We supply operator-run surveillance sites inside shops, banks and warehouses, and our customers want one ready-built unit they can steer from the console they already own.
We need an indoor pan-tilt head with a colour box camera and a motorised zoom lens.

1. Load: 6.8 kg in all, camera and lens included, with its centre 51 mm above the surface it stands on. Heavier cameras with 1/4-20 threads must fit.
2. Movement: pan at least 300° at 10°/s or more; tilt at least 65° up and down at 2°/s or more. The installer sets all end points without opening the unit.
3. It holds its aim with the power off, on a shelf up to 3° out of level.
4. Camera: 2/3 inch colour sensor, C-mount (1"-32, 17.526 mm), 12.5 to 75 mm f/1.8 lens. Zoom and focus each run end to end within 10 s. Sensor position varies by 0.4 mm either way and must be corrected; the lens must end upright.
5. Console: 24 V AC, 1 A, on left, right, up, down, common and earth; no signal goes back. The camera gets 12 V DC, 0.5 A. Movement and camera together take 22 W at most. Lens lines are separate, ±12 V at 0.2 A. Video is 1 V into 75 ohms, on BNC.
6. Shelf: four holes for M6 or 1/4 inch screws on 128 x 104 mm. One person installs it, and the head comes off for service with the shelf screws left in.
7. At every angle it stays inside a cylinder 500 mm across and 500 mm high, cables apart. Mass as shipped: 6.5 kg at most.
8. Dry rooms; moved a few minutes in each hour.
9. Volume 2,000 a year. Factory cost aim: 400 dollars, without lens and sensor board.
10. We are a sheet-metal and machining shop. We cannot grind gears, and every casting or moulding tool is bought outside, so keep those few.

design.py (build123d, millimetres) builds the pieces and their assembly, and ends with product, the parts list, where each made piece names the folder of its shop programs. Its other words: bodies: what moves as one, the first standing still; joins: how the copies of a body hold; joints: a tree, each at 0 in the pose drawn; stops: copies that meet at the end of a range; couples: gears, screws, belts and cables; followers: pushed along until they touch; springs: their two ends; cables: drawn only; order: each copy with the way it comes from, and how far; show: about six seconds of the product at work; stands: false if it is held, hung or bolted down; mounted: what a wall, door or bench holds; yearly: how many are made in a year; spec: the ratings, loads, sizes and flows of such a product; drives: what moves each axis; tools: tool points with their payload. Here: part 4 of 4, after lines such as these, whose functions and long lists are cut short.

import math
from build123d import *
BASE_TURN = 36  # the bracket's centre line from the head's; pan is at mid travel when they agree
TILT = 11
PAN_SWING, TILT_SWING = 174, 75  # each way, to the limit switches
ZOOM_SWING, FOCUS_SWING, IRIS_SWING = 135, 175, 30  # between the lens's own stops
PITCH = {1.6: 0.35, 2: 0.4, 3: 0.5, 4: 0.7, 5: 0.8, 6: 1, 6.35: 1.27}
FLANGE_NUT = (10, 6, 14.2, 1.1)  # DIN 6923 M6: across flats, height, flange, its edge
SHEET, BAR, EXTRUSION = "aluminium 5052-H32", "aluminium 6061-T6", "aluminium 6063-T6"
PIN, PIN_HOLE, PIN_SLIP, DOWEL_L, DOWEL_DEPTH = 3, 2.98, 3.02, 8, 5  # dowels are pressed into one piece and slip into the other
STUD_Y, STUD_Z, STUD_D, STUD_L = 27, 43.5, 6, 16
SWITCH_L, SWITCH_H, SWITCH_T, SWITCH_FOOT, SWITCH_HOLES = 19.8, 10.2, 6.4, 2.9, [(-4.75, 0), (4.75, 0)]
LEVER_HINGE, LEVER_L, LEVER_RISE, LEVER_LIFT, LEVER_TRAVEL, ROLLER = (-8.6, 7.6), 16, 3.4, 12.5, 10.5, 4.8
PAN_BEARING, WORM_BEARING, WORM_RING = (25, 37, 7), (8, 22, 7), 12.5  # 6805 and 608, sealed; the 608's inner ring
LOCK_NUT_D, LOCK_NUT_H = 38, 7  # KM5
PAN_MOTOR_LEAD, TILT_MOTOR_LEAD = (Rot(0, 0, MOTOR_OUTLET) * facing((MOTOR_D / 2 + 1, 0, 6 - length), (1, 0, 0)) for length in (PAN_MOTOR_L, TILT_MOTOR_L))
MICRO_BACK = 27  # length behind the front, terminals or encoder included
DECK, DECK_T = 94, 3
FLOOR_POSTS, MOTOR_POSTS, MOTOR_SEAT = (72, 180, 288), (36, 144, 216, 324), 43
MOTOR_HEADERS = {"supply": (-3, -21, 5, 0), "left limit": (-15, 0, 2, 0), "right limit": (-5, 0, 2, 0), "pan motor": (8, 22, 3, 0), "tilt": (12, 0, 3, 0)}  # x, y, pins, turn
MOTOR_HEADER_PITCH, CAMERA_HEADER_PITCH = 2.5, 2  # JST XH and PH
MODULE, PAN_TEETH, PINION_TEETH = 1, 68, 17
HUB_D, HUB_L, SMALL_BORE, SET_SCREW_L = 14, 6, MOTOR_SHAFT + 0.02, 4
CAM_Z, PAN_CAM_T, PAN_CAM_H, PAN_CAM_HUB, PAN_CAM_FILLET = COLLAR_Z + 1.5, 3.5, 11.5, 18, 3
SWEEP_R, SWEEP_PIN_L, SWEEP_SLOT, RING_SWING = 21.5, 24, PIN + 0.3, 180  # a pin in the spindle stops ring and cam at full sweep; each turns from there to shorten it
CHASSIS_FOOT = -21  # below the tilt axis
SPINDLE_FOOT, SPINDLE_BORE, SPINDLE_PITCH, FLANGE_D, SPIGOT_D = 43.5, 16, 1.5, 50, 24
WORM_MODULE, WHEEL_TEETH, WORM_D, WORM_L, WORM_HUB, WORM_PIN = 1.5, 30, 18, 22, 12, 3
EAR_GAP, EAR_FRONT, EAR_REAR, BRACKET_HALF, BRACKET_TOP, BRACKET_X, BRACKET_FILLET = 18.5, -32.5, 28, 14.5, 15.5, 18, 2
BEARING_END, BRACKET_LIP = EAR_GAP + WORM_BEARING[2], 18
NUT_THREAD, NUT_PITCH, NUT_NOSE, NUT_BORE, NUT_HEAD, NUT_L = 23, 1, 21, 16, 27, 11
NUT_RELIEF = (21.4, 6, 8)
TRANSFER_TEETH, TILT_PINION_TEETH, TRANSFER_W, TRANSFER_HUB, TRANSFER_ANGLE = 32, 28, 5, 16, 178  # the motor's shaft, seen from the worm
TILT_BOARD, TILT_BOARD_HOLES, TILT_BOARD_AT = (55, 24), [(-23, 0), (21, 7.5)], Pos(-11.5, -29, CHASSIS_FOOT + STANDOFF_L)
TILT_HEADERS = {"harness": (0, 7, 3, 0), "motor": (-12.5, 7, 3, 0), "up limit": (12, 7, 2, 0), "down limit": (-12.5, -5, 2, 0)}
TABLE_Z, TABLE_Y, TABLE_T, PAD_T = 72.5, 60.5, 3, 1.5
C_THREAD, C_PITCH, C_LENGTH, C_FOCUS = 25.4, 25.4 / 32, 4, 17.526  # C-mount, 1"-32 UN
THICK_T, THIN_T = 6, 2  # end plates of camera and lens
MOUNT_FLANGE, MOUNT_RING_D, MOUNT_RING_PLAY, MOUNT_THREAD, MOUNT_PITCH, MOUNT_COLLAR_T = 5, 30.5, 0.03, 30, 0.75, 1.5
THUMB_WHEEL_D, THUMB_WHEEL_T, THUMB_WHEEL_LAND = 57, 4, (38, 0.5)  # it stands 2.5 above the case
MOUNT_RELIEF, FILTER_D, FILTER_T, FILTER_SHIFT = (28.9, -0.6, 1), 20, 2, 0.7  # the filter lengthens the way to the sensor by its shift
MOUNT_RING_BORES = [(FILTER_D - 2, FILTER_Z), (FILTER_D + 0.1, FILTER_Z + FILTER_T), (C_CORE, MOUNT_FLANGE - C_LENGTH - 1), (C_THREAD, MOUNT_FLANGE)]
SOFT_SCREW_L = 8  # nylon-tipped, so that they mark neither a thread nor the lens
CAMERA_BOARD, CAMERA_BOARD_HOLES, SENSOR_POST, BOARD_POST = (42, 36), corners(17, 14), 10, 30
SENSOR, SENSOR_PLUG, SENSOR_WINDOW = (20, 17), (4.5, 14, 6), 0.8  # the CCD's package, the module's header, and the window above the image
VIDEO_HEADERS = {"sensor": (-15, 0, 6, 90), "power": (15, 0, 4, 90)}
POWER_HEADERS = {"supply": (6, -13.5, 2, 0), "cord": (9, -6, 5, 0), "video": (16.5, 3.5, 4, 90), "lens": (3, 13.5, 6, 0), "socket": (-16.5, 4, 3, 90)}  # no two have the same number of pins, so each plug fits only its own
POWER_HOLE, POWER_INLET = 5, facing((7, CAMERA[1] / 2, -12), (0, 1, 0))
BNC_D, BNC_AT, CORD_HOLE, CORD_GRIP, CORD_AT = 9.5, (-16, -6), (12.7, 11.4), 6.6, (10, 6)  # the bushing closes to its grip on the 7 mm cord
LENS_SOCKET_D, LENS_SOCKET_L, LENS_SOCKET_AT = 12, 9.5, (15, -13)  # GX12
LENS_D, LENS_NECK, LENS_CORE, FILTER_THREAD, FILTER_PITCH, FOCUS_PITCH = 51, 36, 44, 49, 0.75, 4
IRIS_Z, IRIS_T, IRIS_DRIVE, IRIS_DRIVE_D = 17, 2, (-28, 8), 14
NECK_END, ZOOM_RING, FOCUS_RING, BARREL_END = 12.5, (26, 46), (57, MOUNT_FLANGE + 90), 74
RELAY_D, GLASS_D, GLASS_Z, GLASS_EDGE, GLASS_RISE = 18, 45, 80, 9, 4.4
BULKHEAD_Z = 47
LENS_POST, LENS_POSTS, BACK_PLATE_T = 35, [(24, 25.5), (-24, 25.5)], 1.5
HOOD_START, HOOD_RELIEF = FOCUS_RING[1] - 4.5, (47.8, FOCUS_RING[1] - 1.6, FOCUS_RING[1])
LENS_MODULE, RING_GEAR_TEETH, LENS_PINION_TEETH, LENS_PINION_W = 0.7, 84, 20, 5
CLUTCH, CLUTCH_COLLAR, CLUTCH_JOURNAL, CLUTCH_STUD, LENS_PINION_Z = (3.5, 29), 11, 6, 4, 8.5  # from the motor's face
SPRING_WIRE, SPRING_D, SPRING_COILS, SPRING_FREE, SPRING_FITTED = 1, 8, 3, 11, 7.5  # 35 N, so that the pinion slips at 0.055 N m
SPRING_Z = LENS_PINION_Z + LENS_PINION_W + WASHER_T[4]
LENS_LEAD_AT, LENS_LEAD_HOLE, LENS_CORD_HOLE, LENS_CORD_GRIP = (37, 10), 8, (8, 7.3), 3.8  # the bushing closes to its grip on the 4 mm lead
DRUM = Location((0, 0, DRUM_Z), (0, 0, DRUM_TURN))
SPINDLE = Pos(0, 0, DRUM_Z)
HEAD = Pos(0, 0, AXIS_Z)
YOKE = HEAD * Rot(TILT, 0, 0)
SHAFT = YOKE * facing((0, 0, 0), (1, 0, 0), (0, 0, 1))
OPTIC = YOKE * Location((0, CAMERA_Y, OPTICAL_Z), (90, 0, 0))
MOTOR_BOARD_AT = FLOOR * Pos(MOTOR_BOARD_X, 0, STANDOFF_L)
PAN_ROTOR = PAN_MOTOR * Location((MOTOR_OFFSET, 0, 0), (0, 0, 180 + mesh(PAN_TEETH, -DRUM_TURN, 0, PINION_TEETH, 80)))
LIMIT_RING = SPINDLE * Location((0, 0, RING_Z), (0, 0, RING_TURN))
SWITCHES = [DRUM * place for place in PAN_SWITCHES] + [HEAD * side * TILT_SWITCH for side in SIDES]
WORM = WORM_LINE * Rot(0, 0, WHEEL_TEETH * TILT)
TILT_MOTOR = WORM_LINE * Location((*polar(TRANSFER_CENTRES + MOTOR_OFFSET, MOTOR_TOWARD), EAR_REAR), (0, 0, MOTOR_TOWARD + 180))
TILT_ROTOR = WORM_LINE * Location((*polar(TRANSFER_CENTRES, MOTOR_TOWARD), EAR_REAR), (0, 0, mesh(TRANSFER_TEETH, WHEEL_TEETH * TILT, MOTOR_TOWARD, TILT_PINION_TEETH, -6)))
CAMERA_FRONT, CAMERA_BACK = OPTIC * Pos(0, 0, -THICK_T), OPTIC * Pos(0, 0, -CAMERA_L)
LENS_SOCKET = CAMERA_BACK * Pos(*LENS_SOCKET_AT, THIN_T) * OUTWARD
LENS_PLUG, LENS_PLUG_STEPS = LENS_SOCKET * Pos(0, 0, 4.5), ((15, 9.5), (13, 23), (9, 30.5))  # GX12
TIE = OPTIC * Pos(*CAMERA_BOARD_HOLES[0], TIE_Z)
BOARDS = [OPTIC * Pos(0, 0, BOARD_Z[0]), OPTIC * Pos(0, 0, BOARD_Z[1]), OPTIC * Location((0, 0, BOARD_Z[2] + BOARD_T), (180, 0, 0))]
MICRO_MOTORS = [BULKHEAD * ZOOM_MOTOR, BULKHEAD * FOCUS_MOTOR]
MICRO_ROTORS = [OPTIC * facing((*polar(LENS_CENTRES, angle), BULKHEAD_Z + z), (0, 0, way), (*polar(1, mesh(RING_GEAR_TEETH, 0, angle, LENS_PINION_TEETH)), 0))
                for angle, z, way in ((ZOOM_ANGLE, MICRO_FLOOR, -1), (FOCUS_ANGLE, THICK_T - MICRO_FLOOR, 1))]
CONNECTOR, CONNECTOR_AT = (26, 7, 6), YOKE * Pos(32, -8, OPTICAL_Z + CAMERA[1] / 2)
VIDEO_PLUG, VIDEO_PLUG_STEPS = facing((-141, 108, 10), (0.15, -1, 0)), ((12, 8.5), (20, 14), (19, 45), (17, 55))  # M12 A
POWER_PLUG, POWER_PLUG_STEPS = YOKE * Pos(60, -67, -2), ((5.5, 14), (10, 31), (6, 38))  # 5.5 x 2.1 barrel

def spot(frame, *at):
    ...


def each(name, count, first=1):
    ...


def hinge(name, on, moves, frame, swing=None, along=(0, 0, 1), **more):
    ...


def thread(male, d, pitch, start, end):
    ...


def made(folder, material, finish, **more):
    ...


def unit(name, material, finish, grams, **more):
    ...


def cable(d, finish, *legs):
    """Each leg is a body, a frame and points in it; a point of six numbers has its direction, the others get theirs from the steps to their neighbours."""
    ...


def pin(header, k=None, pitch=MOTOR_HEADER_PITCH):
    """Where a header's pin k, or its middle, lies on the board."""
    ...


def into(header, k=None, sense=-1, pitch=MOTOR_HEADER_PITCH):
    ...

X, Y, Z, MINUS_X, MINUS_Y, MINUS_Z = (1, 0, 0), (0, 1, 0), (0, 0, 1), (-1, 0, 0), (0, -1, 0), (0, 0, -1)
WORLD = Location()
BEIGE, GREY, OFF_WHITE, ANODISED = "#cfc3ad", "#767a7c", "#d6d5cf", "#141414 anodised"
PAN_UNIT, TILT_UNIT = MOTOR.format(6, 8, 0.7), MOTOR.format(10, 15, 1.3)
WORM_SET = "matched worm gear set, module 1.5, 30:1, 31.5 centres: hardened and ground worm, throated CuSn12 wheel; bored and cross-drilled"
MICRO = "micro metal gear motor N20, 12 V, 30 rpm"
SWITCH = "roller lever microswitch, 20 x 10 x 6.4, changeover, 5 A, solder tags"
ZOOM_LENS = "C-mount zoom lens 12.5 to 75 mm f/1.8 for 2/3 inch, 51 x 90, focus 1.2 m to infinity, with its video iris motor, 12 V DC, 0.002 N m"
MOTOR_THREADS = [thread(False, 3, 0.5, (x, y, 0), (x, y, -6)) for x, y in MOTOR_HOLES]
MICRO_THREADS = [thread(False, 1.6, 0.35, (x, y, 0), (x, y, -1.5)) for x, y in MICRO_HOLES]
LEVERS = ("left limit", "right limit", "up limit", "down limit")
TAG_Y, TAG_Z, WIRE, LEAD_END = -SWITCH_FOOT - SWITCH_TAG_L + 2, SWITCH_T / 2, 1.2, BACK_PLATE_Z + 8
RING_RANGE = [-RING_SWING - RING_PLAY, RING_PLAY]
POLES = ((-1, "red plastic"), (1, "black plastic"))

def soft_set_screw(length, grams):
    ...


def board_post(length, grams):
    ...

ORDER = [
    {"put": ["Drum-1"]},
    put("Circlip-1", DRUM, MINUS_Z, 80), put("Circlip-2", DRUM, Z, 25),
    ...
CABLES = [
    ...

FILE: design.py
    *[cable(WIRE, finish, ("base", SWITCHES[1], (8 * k, TAG_Y, TAG_Z, 1, 0, -k / 2 + 0.5)), ("base", DRUM, *([(-49, 0, 97)] if k < 0 else []), (-46 - k, 15 - k, DECK - 1, *MINUS_Z), (-52, 15 - k, MOTOR_SEAT, *MINUS_Z),
            (-52, 21 - k, 17), (-49, 15 - k, 9), (-45, 8 - k, 16), (-42, 1 - k, 27), (-31, -4 - k, 31)), ("base", MOTOR_BOARD_AT, into(MOTOR_HEADERS["right limit"], 1.5 - k / 2))) for k, finish in POLES],
    cable(3, "black plastic", ("base", MOTOR_BOARD_AT, into(MOTOR_HEADERS["tilt"], sense=1)), ("base", DRUM, (0, 0, SPINDLE_FOOT + 2, *Z)),
          ("head", HEAD, (0, -1, CHASSIS_FOOT, *Z), (-3, -8, -8), (-8, -15, 2)), ("head", HEAD * TILT_BOARD_AT, into(TILT_HEADERS["harness"]))),
    cable(2.5, "black plastic", ("head", TILT_MOTOR * TILT_MOTOR_LEAD, (0, 0, 0, *Z)), ("head", HEAD * TILT_BOARD_AT, into(TILT_HEADERS["motor"]))),
    *[cable(WIRE, finish, ("head", SWITCHES[2], (8 * k, TAG_Y, TAG_Z, *Z)), ("head", HEAD, (44, 35.5 - k, -5 * k - 3), (17, 35.5 - k, -8 - 2 * k), (8 + k, 22, -9), (7 + k, 0, -11), (4 + k, -14, 1)),
            ("head", HEAD * TILT_BOARD_AT, into(TILT_HEADERS["up limit"], 1.5 + k / 2))) for k, finish in POLES],
    *[cable(WIRE, finish, ("head", SWITCHES[3], (8 * k, TAG_Y, TAG_Z, *Z)), ("head", HEAD, (-42, -36 + k, 2 - 4 * k), (-31, -35 + k, 4 - k)),
            ("head", HEAD * TILT_BOARD_AT, into(TILT_HEADERS["down limit"], 1.5 - k / 2))) for k, finish in POLES],
    cable(7, "#7d7c76 plastic", ("yoke", BOARDS[2], into(POWER_HEADERS["cord"], sense=1)), ("yoke", CAMERA_BACK, (*CORD_AT, -5, *MINUS_Z)),
          ("yoke", YOKE, (-6, 97, 131), (-32, 102, 135), (-63, 92, 120), (-82, 62, 97), (-74, 0, 82), (-60, -52, 80), (-56, -76, 48)),
          ("head", WORLD, (-53, -60, 212)), ("base", WORLD, (-49, -58, 160), (-52, -56, 108), (-79, -48, 60), (-108, -24, 18), (-134, -2, 4), (-135, 28, 6)), ("base", VIDEO_PLUG, (0, 0, 53, *MINUS_Z))),
    cable(2.5, "black plastic", ("yoke", BOARDS[2], into(POWER_HEADERS["socket"], sense=1)), ("yoke", CAMERA_BACK, (*BNC_AT, 14, *MINUS_Z))),
    cable(2, "grey plastic", ("yoke", BOARDS[0], (*pin(VIDEO_HEADERS["sensor"]), -SENSOR_PLUG[2], *MINUS_Z)), ("yoke", BOARDS[1], into(VIDEO_HEADERS["sensor"]))),
    cable(1.8, "grey plastic", ("yoke", BOARDS[1], into(VIDEO_HEADERS["power"], sense=1), (21, 0, 12, *X), (27.5, 0, 2, *MINUS_Z)),
          ("yoke", BOARDS[2], (27.5, 3.5, 3, *Z), (22, 3.5, 11, *MINUS_X), into(POWER_HEADERS["video"]))),
    cable(3, "grey plastic", ("yoke", BOARDS[2], into(POWER_HEADERS["lens"], sense=1)), ("yoke", LENS_SOCKET, (0, 0, -10, *Z))),
    cable(4, "#7d7c76 plastic", ("yoke", LENS_PLUG, (0, 0, 28, *Z)), ("yoke", OPTIC, (29, -15, -168, *X), (45, -18, -145), (55, -14, -80), (43, 8, -40), (*LENS_LEAD_AT, 2, *Z), (*LENS_LEAD_AT, LEAD_END, *Z))),
    *[cable(0.9, finish, ("yoke", OPTIC, (37 + k, 9, LEAD_END, *Z), (37 + k, 10, BULKHEAD_Z + THICK_T, *Z), (39 + k, -2, 80), (37 + k, -14 - 2 * k, 85)),
            ("yoke", MICRO_MOTORS[0], (4 * k, 0, -MICRO_BACK, *Z))) for k, finish in POLES],
    *[cable(0.9, finish, ("yoke", OPTIC, (37 + k, 10, LEAD_END, *Z), (34 + k, 1, 22), (27 + k, -11, 16), (17, -24 - k, 15), (0, -29 - k, 15), (-22, -23 - k, 15)),
            ("yoke", MICRO_MOTORS[1], (4 * k, 0, -MICRO_BACK, *Z))) for k, finish in POLES],
    cable(1.8, "grey plastic", ("yoke", OPTIC, (37, 11, LEAD_END, *Z), (30, 15, 24), (17, 21.5, 20), (0, 28, 19), (-17, 21.5, 19), (IRIS_DRIVE[0], IRIS_DRIVE[1] + IRIS_DRIVE_D / 2, 19, *MINUS_Y))),
    cable(3, "#a8392f plastic", ("power plug", POWER_PLUG, (0, 0, 36, *Z)), ("yoke", YOKE, (60, -66, 76), (56, -62, 104), (52, -47, 115))),
    cable(5, "black rubber", ("yoke", YOKE, (52, -47, 115, 0, 1, 0), (50, -26, 100), (50, -34, 85), (62, -45, 84), (69, -22, 84), (67, -2, 104, 0, 0.2, 1))),
    *[cable(WIRE, finish, ("yoke", YOKE, (67 + k, -2, 104, 0, 0.2, 1), (67 + 3 * k, 6, 120), (60 + k, 0, 135)), ("yoke", CONNECTOR_AT, (CONNECTOR[0] / 2, k, 3, *MINUS_X))) for k, finish in POLES],
    *[cable(WIRE, finish, ("yoke", CONNECTOR_AT, (-CONNECTOR[0] / 2, k, 3, *MINUS_X)), ("yoke", YOKE, (11 - k, -20, 146)), ("yoke", OPTIC * POWER_INLET, (0.6 * k, 0, 1.5, *MINUS_Z), (0.6 * k, 0, -3, *MINUS_Z)),
            ("yoke", OPTIC, (9 + k, 20.5, -19)), ("yoke", TIE, (0.7 * k, 3.7, 0, *MINUS_Z)), ("yoke", OPTIC, (14 + k, 21, -47), (6 + k, 21.5, -83, *MINUS_Z), (6 + k, 17.5, -89)),
            ("yoke", BOARDS[2], into(POWER_HEADERS["supply"], 1.5 + k / 2, pitch=CAMERA_HEADER_PITCH))) for k, finish in POLES],
]

product = {
    "name": "Indoor pan-tilt head with box camera and motor zoom lens",
    "yearly": 2000,
    "pieces": {
        "Base channel": made("base_channel", SHEET, GREY + " paint"),
        "Saddle": made("saddle", SHEET, GREY + " paint"),
        "Drum": made("drum", "aluminium A380", BEIGE + " paint"),
        "Drum floor": made("drum_floor", SHEET, "aluminium"),
        "Motor board": made("motor_board", "FR4", "green plastic"),
        "Pan motor plate": made("pan_motor_plate", "steel DC01", "zinc steel"),
        "Pan pinion": made("pan_pinion", "brass C360", "brass"),
        "Pan gear": made("pan_gear", BAR, "aluminium"),
        "Spindle": made("spindle", "free-cutting steel 11SMnPb30", "blackened steel"),
        "Bearing spacer": made("bearing_spacer", "free-cutting steel 11SMnPb30", "blackened steel"),
        "Bearing collar": made("bearing_collar", "free-cutting steel 11SMnPb30", "blackened steel"),
        "Nut plate": made("nut_plate", "steel DC01", "zinc steel"),
        "Pan cam": made("pan_cam", BAR, "aluminium"),
        "Limit ring": made("limit_ring", "acetal (POM)", "#dedac6 plastic"),
        "Chassis": made("chassis", SHEET, "aluminium"),
        "Tilt shaft": made("tilt_shaft", "steel C45", "steel"),
        "Tilt board": made("tilt_board", "FR4", "green plastic"),
        "Stop arm": made("stop_arm", BAR, "aluminium"),
        "Tilt cam": made("tilt_cam", BAR, "aluminium"),
        "Worm bracket": made("worm_bracket", BAR, "aluminium", threads=[thread(False, NUT_THREAD, NUT_PITCH, (0, EAR_FRONT, 0), (0, -BEARING_END - 1, 0))]),
        "Worm shaft": made("worm_shaft", "steel C45", "steel"),
        "End play nut": made("end_play_nut", "brass C360", "brass", threads=[thread(True, NUT_THREAD, NUT_PITCH, (0, 0, 1.5), (0, 0, NUT_RELIEF[1]))]),
        "Tilt motor plate": made("tilt_motor_plate", "steel DC01", "zinc steel"),
        "Transfer gear": made("transfer_gear", "brass C360", "brass"),
        "Tilt pinion": made("tilt_pinion", "brass C360", "brass"),
        "Housing half": made("housing_half", "ABS", BEIGE + " plastic"),
        "Yoke": made("yoke", "aluminium A380", BEIGE + " paint"),
        "Yoke hub": made("yoke_hub", "steel C45", "blackened steel"),
        "Idler hub": made("idler_hub", "free-cutting steel 11SMnPb30", "blackened steel"),
        "Side cover": made("side_cover", "ABS", BEIGE + " plastic"),
        "Table pad": made("table_pad", "rubber", "#8c8a8e rubber"),
        "Camera plate": made("camera_plate", SHEET, "aluminium"),
        "Camera foot": made("camera_foot", BAR, "aluminium"),
        "Camera case": made("camera_case", EXTRUSION, OFF_WHITE + " paint"),
        "Camera front": made("camera_front", SHEET, OFF_WHITE + " paint"),
        "Mount ring": made("mount_ring", "brass C360", "brass", threads=[thread(False, C_THREAD, C_PITCH, (0, 0, MOUNT_FLANGE), (0, 0, MOUNT_RING_BORES[2][1])),
                                                                         thread(True, MOUNT_THREAD, MOUNT_PITCH, (0, 0, MOUNT_FLANGE), (0, 0, MOUNT_RELIEF[2]))]),
        "Back focus wheel": made("back_focus_wheel", BAR, ANODISED, threads=[thread(False, MOUNT_THREAD, MOUNT_PITCH, (0, 0, THUMB_WHEEL_T), (0, 0, 0))]),
        "Camera back": made("camera_back", SHEET, OFF_WHITE + " paint"),
        "Video board": made("video_board", "FR4", "green plastic"),
        "Power board": made("power_board", "FR4", "green plastic"),
        "Lens back plate": made("lens_back_plate", SHEET, OFF_WHITE + " paint"),
        "Ring gear": made("ring_gear", BAR, "aluminium"),
        "Lens bulkhead": made("lens_bulkhead", BAR, "aluminium"),
        "Lens pinion": made("lens_pinion", "acetal (POM)", "white plastic"),
        "Clutch hub": made("clutch_hub", "brass C360", "brass", threads=[thread(True, CLUTCH_STUD, PITCH[CLUTCH_STUD], (0, 0, CLUTCH[1]), (0, 0, SPRING_Z + SPRING_FITTED / 2))]),
        "Clutch spring": made("clutch_spring", "spring steel", "bright steel"),
        "Hood": made("hood", BAR, ANODISED, threads=[thread(True, FILTER_THREAD, FILTER_PITCH, (0, 0, HOOD_START), (0, 0, HOOD_RELIEF[1]))]),
        "Lens cover": made("lens_cover", EXTRUSION, OFF_WHITE + " paint"),
        "Lens front plate": made("lens_front_plate", SHEET, OFF_WHITE + " paint"),
        "Pivot screw": {"bought": "ISO7380 M6x16", "finish": "blackened steel"},
        **{name: unit("serrated flange nut M6, class 8, black, DIN 6923", "steel, class 8", "blackened steel", 3.8, threads=[thread(False, STUD_D, PITCH[STUD_D], (0, 0, 0), (0, 0, FLANGE_NUT[1]))])
           for name in ("Pivot nut", "Stud nut")},
        "Saddle screw": {"bought": "ISO4762 M5x12"},
        "Saddle stud": {"bought": "STUD M6x16", "finish": GREY + " paint"},
        "Clutch nut": {"bought": "ISO10511 M4"},
        "Nut locking screw": {"bought": "ISO4026 M3x8"},
        "Transfer set screw, thread lock": {"bought": "ISO4026 M4x5"},
        "Shaft screw, thread lock": {"bought": "ISO4762 M5x25"},
        "Floor screw": {"bought": "ISO10642 M4x12"},
        "Foot screw": {"bought": "ISO10642 M4x16"},
        "Cover top screw": {"bought": "ISO10642 M3x8"},
        **{name: {"bought": "ISO7380 M4x12"} for name in ("Bracket screw", "Clip screw", "Table screw")},
        "Lens cover screw": {"bought": "ISO7045 M2x6", "finish": "blackened steel"},
        "Lens motor screw": {"bought": "ISO7045 M1.6x3"},
        "Front screw": {"bought": "TAPPING 2.9x13"},
        "Back screw": {"bought": "TAPPING 2.9x9.5"},
        **{name: soft_set_screw(SOFT_SCREW_L, 0.3) for name in ("Back focus screw", "Bulkhead set screw")},
        "Ring gear set screw": soft_set_screw(SET_SCREW_L, 0.12),
        **{name: {"bought": "ISO7045 M3x6"} for name in ("Board screw", "Earth screw", "Pan motor screw, thread lock", "Tilt motor screw, thread lock", "Housing screw", "Power board screw", "Tilt board screw", "Back plate screw")},
        **{name: {"bought": "ISO7045 M3x8"} for name in ("Pan plate screw, thread lock", "Tilt plate screw, thread lock", "Cover screw")},
        "Switch screw, thread lock": {"bought": "ISO7045 M2x12"},
        "Long switch screw, thread lock": {"bought": "ISO7045 M2x16"},
        **{name: {"bought": "ISO4762 M4x10"} for name in ("Chassis screw", "Hub screw")},
        **{name: {"bought": "ISO4026 M3x4"} for name in ("Pan cam set screw", "Tilt cam set screw")},
        **{name + " set screw, thread lock": {"bought": "ISO4026 M3x4"} for name in ("Pinion", "Clutch")},
        **{f"Pan bearing {ring} ring": {"bought": "BEARING 6805"} for ring in ("inner", "outer")},
        **{f"Worm bearing {ring} ring": {"bought": "BEARING 608"} for ring in ("inner", "outer")},
        "Clinch nut": {"bought": "CLINCH M5"},
        **{name: {"bought": "STANDOFF M3x10"} for name in ("Standoff", "Tilt standoff")},
        "Clip standoff": {"bought": "STANDOFF M4x20"},
        **{name: {"bought": "ISO7089 M4"} for name in ("Clip washer", "Clutch washer")},
        **{name: {"bought": f"ISO2338 {PIN}x{length}"} for name, length in (("Pan plate dowel", DOWEL_L), ("Tilt plate dowel", DOWEL_L), ("Bracket dowel", DOWEL_L), ("Sweep pin", SWEEP_PIN_L))},
        "Stop pin": unit("hardened dowel pin 2 m6 x 12, steel, ISO 8734", "hardened steel, 60 HRC", "ground steel", 0.3),
        "Camera screw": unit("button head socket screw 1/4-20 UNC x 1/2", "steel", "zinc steel", 4.2, threads=[thread(True, 6.35, 1.27, (0, 0, 0), (0, 0, -12.7))]),
        "Shaft washer": unit("heavy washer DIN 7349 M5, 15 x 2, zinc steel", "mild steel", "zinc steel", 2.4),
        "Spindle lock nut, thread lock": unit("slotted shaft nut KM5, M25 x 1.5, 38 x 7", "steel", "blackened steel", 32, threads=[thread(False, PAN_BEARING[0], SPINDLE_PITCH, (0, 0, 0), (0, 0, LOCK_NUT_H))]),
        "Circlip": unit("bore snap ring SB 37, flat wire 2.3 x 1.5, without lugs, groove 38.2 x 1.6", "spring steel", "blackened spring steel", 2.8, flexible=True),
        "Wave washer": unit("wave spring washer for bearing 6202, 34.6 x 29 x 0.4, 60 N", "spring steel", "bright steel", 0.9, flexible=True),
        "Mount ring wave washer": unit("wave spring washer for a 37 mm bore, 36.5 x 31 x 0.4, 60 N", "spring steel", "bright steel", 0.9, flexible=True),
        "Shaft circlip": unit("shaft circlip DIN 471 12 x 1, groove 11.5 x 1.1", "spring steel", "blackened spring steel", 0.5, flexible=True),
        "Wheel shim": unit("shim ring 12 x 18 x 0.5, steel, DIN 988", "steel strip, cold rolled", "steel", 0.55),
        "Hub key": unit("parallel key DIN6885 A 3 x 3 x 10, steel C45", "steel C45", "bright steel", 0.66),
        "Key": unit("parallel key DIN6885 A 4 x 4 x 10, steel C45", "steel C45", "bright steel", 1.15),
        "Shaft pin": unit("slotted spring pin ISO 8752 4 x 20, heavy duty, 11.24 kN", "spring steel", "oiled spring steel", 1.2),
        "Worm pin": unit("slotted spring pin ISO 8752 3 x 12, heavy duty, 6.32 kN", "spring steel", "oiled spring steel", 0.4),
        "Worm": unit(WORM_SET, "case-hardened steel 16MnCr5, 60 HRC", "ground steel", 40),
        "Worm wheel": unit(WORM_SET, "phosphor bronze", "bronze", 175),
        "Tilt bush": unit("flanged sintered bush 12 x 18 x 8, flange 24 x 3", "sintered bronze SINT-A50, oil-soaked", "bronze", 11.4),
        "Wheel bush": unit("flanged sintered bush 12 x 18 x 12, flange 24 x 3", "sintered bronze SINT-A50, oil-soaked", "bronze", 15.1),
        "Pivot cap": unit("hole plug 16 mm, flat head 20, panel 0.8 to 3.2", "pa66", "black plastic", 0.95),
        **{name: unit("hole plug 8 mm, flat head 11, panel 0.8 to 2.5", "pa66", colour + " plastic", 0.25) for name, colour in (("Key hole plug", BEIGE), ("Grease plug", GREY))},
        "Sensor post": board_post(SENSOR_POST, 2.2),
        "Back plate post": board_post(LENS_POST, 7.8),
        "Board post": board_post(BOARD_POST, 6.7),
        "Cord grommet": unit("rubber grommet for an 18 mm hole, 18 x 8, 3 mm panel", "rubber", "black rubber", 2.4, flexible=True),
        "Wire grommet": unit("rubber grommet for a 5 mm hole, 5 x 3, 1.8 mm panel", "rubber", "black rubber", 0.2, flexible=True),
        "Harness bush": unit("nylon snap bushing for a 16 mm hole, bore 14, panel 3.2", "pa66", "black plastic", 0.6),
        "Wire bush": unit("nylon snap bushing for an 8 mm hole, bore 6, panel 6", "pa66", "black plastic", 0.2),
        "Cord clip": unit("nylon P-clip 6 mm, 10 wide, M4, black", "pa6", "black plastic", 0.65, flexible=True),
        "Cord bushing": unit("strain relief bushing, hole 12.7 x 11.4, grips a round cord of 6.8 to 7.4", "pa6", "black plastic", 1.7),
        "Lead bushing": unit("strain relief bushing, hole 8 x 7.3, grips a round cord of 3.8 to 4.2", "pa6", "black plastic", 0.5),
        "Cable tie": unit("nylon cable tie 2.5 x 100", "pa66", "white plastic", 0.3, flexible=True),
        "Earth terminal": unit("insulated ring terminal for an M3 stud, 1 mm2", "copper", "tinned copper", 0.6),
        "Video socket": unit("BNC panel socket 75 ohm, 3/8-32 thread", "brass", "nickel", 9, threads=[thread(True, BNC_D, C_PITCH, (0, 0, 0), (0, 0, -9))]),
        "Socket nut": unit("slotted round panel nut 3/8-32, 14 wide, 2.5 thick, brass", "brass", "nickel", 1.8, threads=[thread(False, BNC_D, C_PITCH, (0, 0, 0), (0, 0, 2.5))]),
        "Lens socket": unit("GX aviation panel socket GX12-6, 6 pins, M12 x 1, 3 A", "zinc alloy, nickel plated", "nickel", 4.2, threads=[thread(True, LENS_SOCKET_D, 1, (0, 0, 0), (0, 0, LENS_SOCKET_L))]),
        "Lens socket nut": unit("panel nut M12 x 1, 14 across flats, 2 thick, brass", "brass", "nickel", 1, threads=[thread(False, LENS_SOCKET_D, 1, (0, 0, 0), (0, 0, 2))]),
        "Lens plug": unit("GX aviation plug GX12-6, 6 contacts, 4 mm cable with clamp, 3 A", "zinc alloy, nickel plated", "nickel", 12, threads=[thread(False, LENS_SOCKET_D, 1, (0, 0, 0), (0, 0, 8))]),
        "Pan motor": unit(PAN_UNIT, "steel", "zinc steel", 240, threads=MOTOR_THREADS),
        "Pan motor shaft": unit(PAN_UNIT, "steel", "steel", 6),
        "Tilt motor": unit(TILT_UNIT, "steel", "zinc steel", 360, threads=MOTOR_THREADS),
        "Tilt motor shaft": unit(TILT_UNIT, "steel", "steel", 6),
        "Zoom motor": unit(MICRO, "steel", "zinc steel", 8.5, threads=MICRO_THREADS),
        "Zoom motor shaft": unit(MICRO, "steel", "steel", 1.5),
        "Focus motor": unit(MICRO, "steel", "zinc steel", 8.5, threads=MICRO_THREADS),
        "Focus motor shaft": unit(MICRO, "steel", "steel", 1.5),
        "Limit switch": unit(SWITCH, "pbt", "black plastic", 1.6),
        "Limit switch lever": unit(SWITCH, "stainless steel 301", "stainless steel", 0.25),
        "Lens barrel": unit(ZOOM_LENS, "aluminium", ANODISED, 190, threads=[thread(True, C_THREAD, C_PITCH, (0, 0, MOUNT_FLANGE - C_LENGTH), (0, 0, MOUNT_FLANGE)),
                                                                            thread(True, LENS_CORE, FOCUS_PITCH, (0, 0, BARREL_END), (0, 0, FOCUS_RING[0] - 3))]),

        "Focus ring": unit(ZOOM_LENS, "aluminium", ANODISED, 45, threads=[thread(False, LENS_CORE, FOCUS_PITCH, (0, 0, FOCUS_RING[0]), (0, 0, GLASS_Z)),
                                                                          thread(False, FILTER_THREAD, FILTER_PITCH, (0, 0, FOCUS_RING[1]), (0, 0, GLASS_Z + GLASS_EDGE))]),
        "Zoom sleeve": unit(ZOOM_LENS, "aluminium", ANODISED, 28),
        "Iris blades": unit(ZOOM_LENS, "steel", "blackened steel", 3),
        "Relay group": unit(ZOOM_LENS, "glass", "clear glass", 6),
        "Front group": unit(ZOOM_LENS, "glass", "clear glass", 60),
        "Infrared filter": unit("infrared-cut and optical low-pass filter, 20 x 2", "glass", "clear glass", 1.6),
        "Sensor board": unit("colour CCD board camera 2/3 inch, 42 x 36, with its drivers and signal processor, NTSC out, I2C, 12 V 1.8 W", "FR4", "green plastic", 12),
        "Wire connector": unit("wire-to-wire connector, 2 poles, latching, 3 A", "pa66", "black plastic", 1.5),
        "Power plug": unit("DC barrel cable plug 5.5 x 2.1, 12 V 2 A", "pvc", "black plastic", 4),
        "Video plug": unit("circular cable plug M12 A, 8 pins, straight, 30 V, 2 A", "pa66", "black plastic", 23),
        "Control plug": unit("GX aviation plug GX16-6, 6 contacts, 7 mm cable, 200 V, 5 A", "zinc alloy, nickel plated", "nickel", 23),
    },
    "bodies": {
        "base": ["Base channel-1"],
        "pan rotor": ["Pan motor shaft-1", "Pan pinion-1", "Pinion set screw, thread lock-1"],
        "head": ["Spindle-1", *each("Harness bush", 2), "Sweep pin-1", "Bearing collar-1", "Bearing spacer-1", "Key-1", "Pan gear-1", "Stop pin-1", "Spindle lock nut, thread lock-1",
                 "Pan cam-1", "Pan cam set screw-1", "Wave washer-1", *each("Pan bearing inner ring", 2),
                 "Chassis-1", *each("Chassis screw", 4), "Tilt bush-1", *each("Limit switch", 4, 3), *each("Nut plate", 4, 3), *each("Switch screw, thread lock", 6, 3),
                 *each("Tilt standoff", 2), "Tilt board-1", *each("Tilt board screw", 2),
                 "Worm bracket-1", "Wheel bush-1", "Bracket dowel-1", *each("Bracket screw", 4), *each("Worm bearing outer ring", 2), "End play nut-1", "Nut locking screw-1",
                 "Tilt motor plate-1", *each("Tilt plate dowel", 2), *each("Tilt plate screw, thread lock", 2), "Tilt motor-1", *each("Tilt motor screw, thread lock", 4),
                 *each("Housing half", 2), *each("Housing screw", 4), *each("Key hole plug", 2), *each("Grease plug", 2)],
        "ring": ["Limit ring-1"],
        "worm": ["Worm shaft-1", "Worm-1", "Worm pin-1", *each("Worm bearing inner ring", 2), "Transfer gear-1", "Transfer set screw, thread lock-1"],
        "tilt rotor": ["Tilt motor shaft-1", "Tilt pinion-1", "Transfer set screw, thread lock-2"],
        "yoke": ["Yoke-1", "Tilt shaft-1", "Worm wheel-1", "Stop arm-1", *each("Shaft pin", 2), *each("Tilt cam", 2), *each("Tilt cam set screw", 2), *each("Wheel shim", 2), "Shaft circlip-1", "Hub key-1",
                 "Yoke hub-1", "Idler hub-1", *each("Hub screw", 8), "Shaft washer-1", "Shaft screw, thread lock-1", *each("Side cover", 2), *each("Cover screw", 4), *each("Cover top screw", 4), *each("Pivot cap", 2),
                 "Table pad-1", "Camera plate-1", *each("Table screw", 4), *each("Camera screw", 2), "Camera foot-1", *each("Foot screw", 2), "Camera case-1", "Wire grommet-1",
                 "Camera front-1", "Mount ring-1", "Mount ring wave washer-1", "Back focus wheel-1", "Infrared filter-1", *each("Back focus screw", 2), *each("Front screw", 4),
                 *each("Sensor post", 4), *each("Board post", 8), "Cable tie-1", "Sensor board-1", "Video board-1", "Power board-1", *each("Power board screw", 4),
                 "Camera back-1", *each("Back screw", 4), "Cord bushing-1", "Video socket-1", "Socket nut-1", "Lens socket-1", "Lens socket nut-1", "Lens plug-1",
                 "Lens barrel-1", "Relay group-1", "Lens bulkhead-1", "Bulkhead set screw-1", "Wire bush-1", *each("Back plate post", 2), "Lens back plate-1", *each("Back plate screw", 2), "Lead bushing-1",
                 "Zoom motor-1", "Focus motor-1", *each("Lens motor screw", 4), "Lens cover-1", "Lens front plate-1", *each("Lens cover screw", 5),
                 "Wire connector-1"],  # it only lies on the camera, and its wires keep it there
        "power plug": ["Power plug-1"],
        "zoom sleeve": ["Zoom sleeve-1", "Ring gear-1", *each("Ring gear set screw", 2)],
        "focus ring": ["Focus ring-1", "Front group-1", "Hood-1", "Ring gear-2", *each("Ring gear set screw", 4, 3)],
        **{f"{name.lower()} rotor": [f"{name} motor shaft-1", f"Clutch hub-{k}", f"Clutch set screw, thread lock-{k}", f"Lens pinion-{k}", *each("Clutch washer", 2 * k, 2 * k - 1), f"Clutch spring-{k}", f"Clutch nut-{k}"]
           for k, name in enumerate(("Zoom", "Focus"), 1)},  # each pinion slips on its hub when its ring meets a stop
        "iris blades": ["Iris blades-1"],
        **{name + " lever": [f"Limit switch lever-{k}"] for k, name in enumerate(LEVERS, 1)},
    },
    "joins": [
        *[[copy, "Drum floor-1", "press"] for copy in each("Clinch nut", 4) + each("Standoff", 5) + ["Clip standoff-1"]],
        ["Pan bearing outer ring-2", "Drum-1", "press"],
        *[[copy, "Spindle-1", "press"] for copy in each("Pan bearing inner ring", 2)],  # a close push fit, drawn up by the lock nut
        *[[copy, "Worm shaft-1", "press"] for copy in each("Worm bearing inner ring", 2)],  # a close push fit, held to its shoulder by the end play nut
        *[[copy, "Base channel-1", "press"] for copy in each("Saddle stud", 2)],  # clinched before the channel is coated
        *[[copy, "Chassis-1", "press"] for copy in ["Tilt bush-1"] + each("Tilt standoff", 2)],
        *[[copy, "Drum-1", "press"] for copy in each("Pan plate dowel", 2)], *[[copy, "Worm bracket-1", "press"] for copy in each("Tilt plate dowel", 2) + ["Bracket dowel-1", "Wheel bush-1"]],
        *[[f"{plug}-{k}", f"{wall}-{k}", "snap"] for plug, wall in (("Pivot cap", "Side cover"), ("Key hole plug", "Housing half"), ("Grease plug", "Housing half")) for k in (1, 2)],
        *[[copy, "Spindle-1", "snap"] for copy in each("Harness bush", 2)], ["Wire bush-1", "Lens bulkhead-1", "snap"],
        ["Stop pin-1", "Pan gear-1", "press"], ["Sweep pin-1", "Spindle-1", "press"],
        *[[pinned, copy, "press"] for pinned, *both in (("Shaft pin-1", "Tilt shaft-1", "Worm wheel-1"), ("Shaft pin-2", "Tilt shaft-1", "Stop arm-1"), ("Worm pin-1", "Worm shaft-1", "Worm-1")) for copy in both],
        ["Cord bushing-1", "Camera back-1", "snap"], ["Lead bushing-1", "Lens back plate-1", "snap"], ["Cable tie-1", "Board post-1", "tie"],
        ["Table pad-1", "Yoke-1", "glue"], ["Infrared filter-1", "Mount ring-1", "glue"],
    ],
    "joints": [
        hinge("pan", "base", "head", SPINDLE * Pos(0, 0, CAM_Z), [BASE_TURN - PAN_SWING, BASE_TURN + PAN_SWING]),
        hinge("tilt", "head", "yoke", SHAFT, [-TILT_SWING - TILT, TILT_SWING - TILT]),
        hinge("zoom", "yoke", "zoom sleeve", OPTIC * Pos(0, 0, sum(ZOOM_RING) / 2), [-ZOOM_SWING, ZOOM_SWING]),
        {**hinge("focus", "yoke", "focus ring", OPTIC * Pos(0, 0, BARREL_END), [-FOCUS_SWING, FOCUS_SWING]), "type": "screw", "pitch": FOCUS_PITCH},
        hinge("iris", "yoke", "iris blades", OPTIC * Pos(0, 0, IRIS_Z + IRIS_T / 2), [-IRIS_SWING, IRIS_SWING]),
        hinge("pan motor", "base", "pan rotor", PAN_ROTOR),
        hinge("worm", "head", "worm", WORM),
        hinge("tilt motor", "head", "tilt rotor", TILT_ROTOR),
        hinge("zoom motor", "yoke", "zoom rotor", MICRO_ROTORS[0], along=MINUS_Z),
        hinge("focus motor", "yoke", "focus rotor", MICRO_ROTORS[1]),
        hinge("limit ring", "head", "ring", LIMIT_RING, RING_RANGE, holds_by=["Wave washer-1", "Limit ring-1"]),
        {**hinge("power plug", "yoke", "power plug", YOKE * Pos(60, -66, 76), along=X, slack=True), "type": "ball"},
        *[hinge(name, on, name + " lever", place * Pos(*LEVER_HINGE, SWITCH_T / 2), [0, LEVER_TRAVEL], MINUS_Z) for name, on, place in zip(LEVERS, ("base", "base", "head", "head"), SWITCHES)],
    ],
    "stops": [{"joint": "limit ring", "at": end, "between": ["Limit ring-1", "Sweep pin-1"]} for end in RING_RANGE],
    "couples": [
        {"follows": "pan motor", "drive": "pan", "ratio": -PAN_TEETH / PINION_TEETH, "between": ["Pan pinion-1", "Pan gear-1"]},
        {"follows": "worm", "drive": "tilt", "ratio": WHEEL_TEETH, "between": ["Worm-1", "Worm wheel-1"]},
        {"follows": "tilt motor", "drive": "worm", "ratio": -TRANSFER_TEETH / TILT_PINION_TEETH, "between": ["Tilt pinion-1", "Transfer gear-1"]},
        {"follows": "zoom motor", "drive": "zoom", "ratio": -RING_GEAR_TEETH / LENS_PINION_TEETH, "between": ["Lens pinion-1", "Ring gear-1"]},
        {"follows": "focus motor", "drive": "focus", "ratio": -RING_GEAR_TEETH / LENS_PINION_TEETH, "between": ["Lens pinion-2", "Ring gear-2"]},
    ],
    "springs": [{"copy": f"Clutch spring-{k}", "from": [body, spot(place, 0, 0, SPRING_Z)], "to": [body, spot(place, 0, 0, SPRING_Z + SPRING_FITTED)]}
                for k, (body, place) in enumerate(zip(("zoom rotor", "focus rotor"), MICRO_ROTORS), 1)],
    "followers": [{"joint": name, "between": [f"Limit switch lever-{k}", cam], "toward": -1}
                  for k, (name, cam) in enumerate(zip(LEVERS, ("Pan cam-1", "Limit ring-1", "Tilt cam-1", "Tilt cam-2")), 1)],
    "drives": [
        {"joint": "pan", "by": ["Pan motor-1", "Pan motor shaft-1"], "rated": 2.5, "peak": 2.7, "speed": 12, "brake": True},
        {"joint": "tilt", "by": ["Tilt motor-1", "Tilt motor shaft-1"], "rated": 12, "peak": 13, "speed": 2.6, "brake": True},  # at a starting friction of 0.17 the worm passes 31%: 13.4 N m
        {"joint": "zoom", "by": ["Zoom motor-1", "Zoom motor shaft-1"], "rated": 0.18, "peak": 0.2, "speed": 43},  # the clutch sets the peak
        {"joint": "focus", "by": ["Focus motor-1", "Focus motor shaft-1"], "rated": 0.18, "peak": 0.2, "speed": 43},
        {"joint": "iris", "by": ["Lens barrel-1", "Iris blades-1"], "rated": 0.002, "peak": 0.002, "speed": 40},
    ],
    "tools": [{"on": "Camera case-1", "at": spot(YOKE, 0, 0, TABLE_Z + PAD_T + 51), "payload_kg": 5.5}],  # 6.8 kg with camera and lens, 2 inches above the table
    "cables": CABLES,
    "order": ORDER,
    "show": [{"move": {"pan": -35, "tilt": -32}, "seconds": 1.5}, {"move": {"pan": 60, "tilt": 18}, "seconds": 2},
             {"move": {"zoom": 135, "focus": 150, "iris": 20}, "seconds": 1.5}, {"move": {"pan": 0, "tilt": 0, "zoom": -60, "focus": 0, "iris": 0}, "seconds": 1.5}],
    "stands": False,
    "mounted": ["Base channel-1"],
    "spec": {"grams": 5300, "volts": 24, "watts": 22, "mates": [["Camera foot-1", "1/4-20"]]},
}
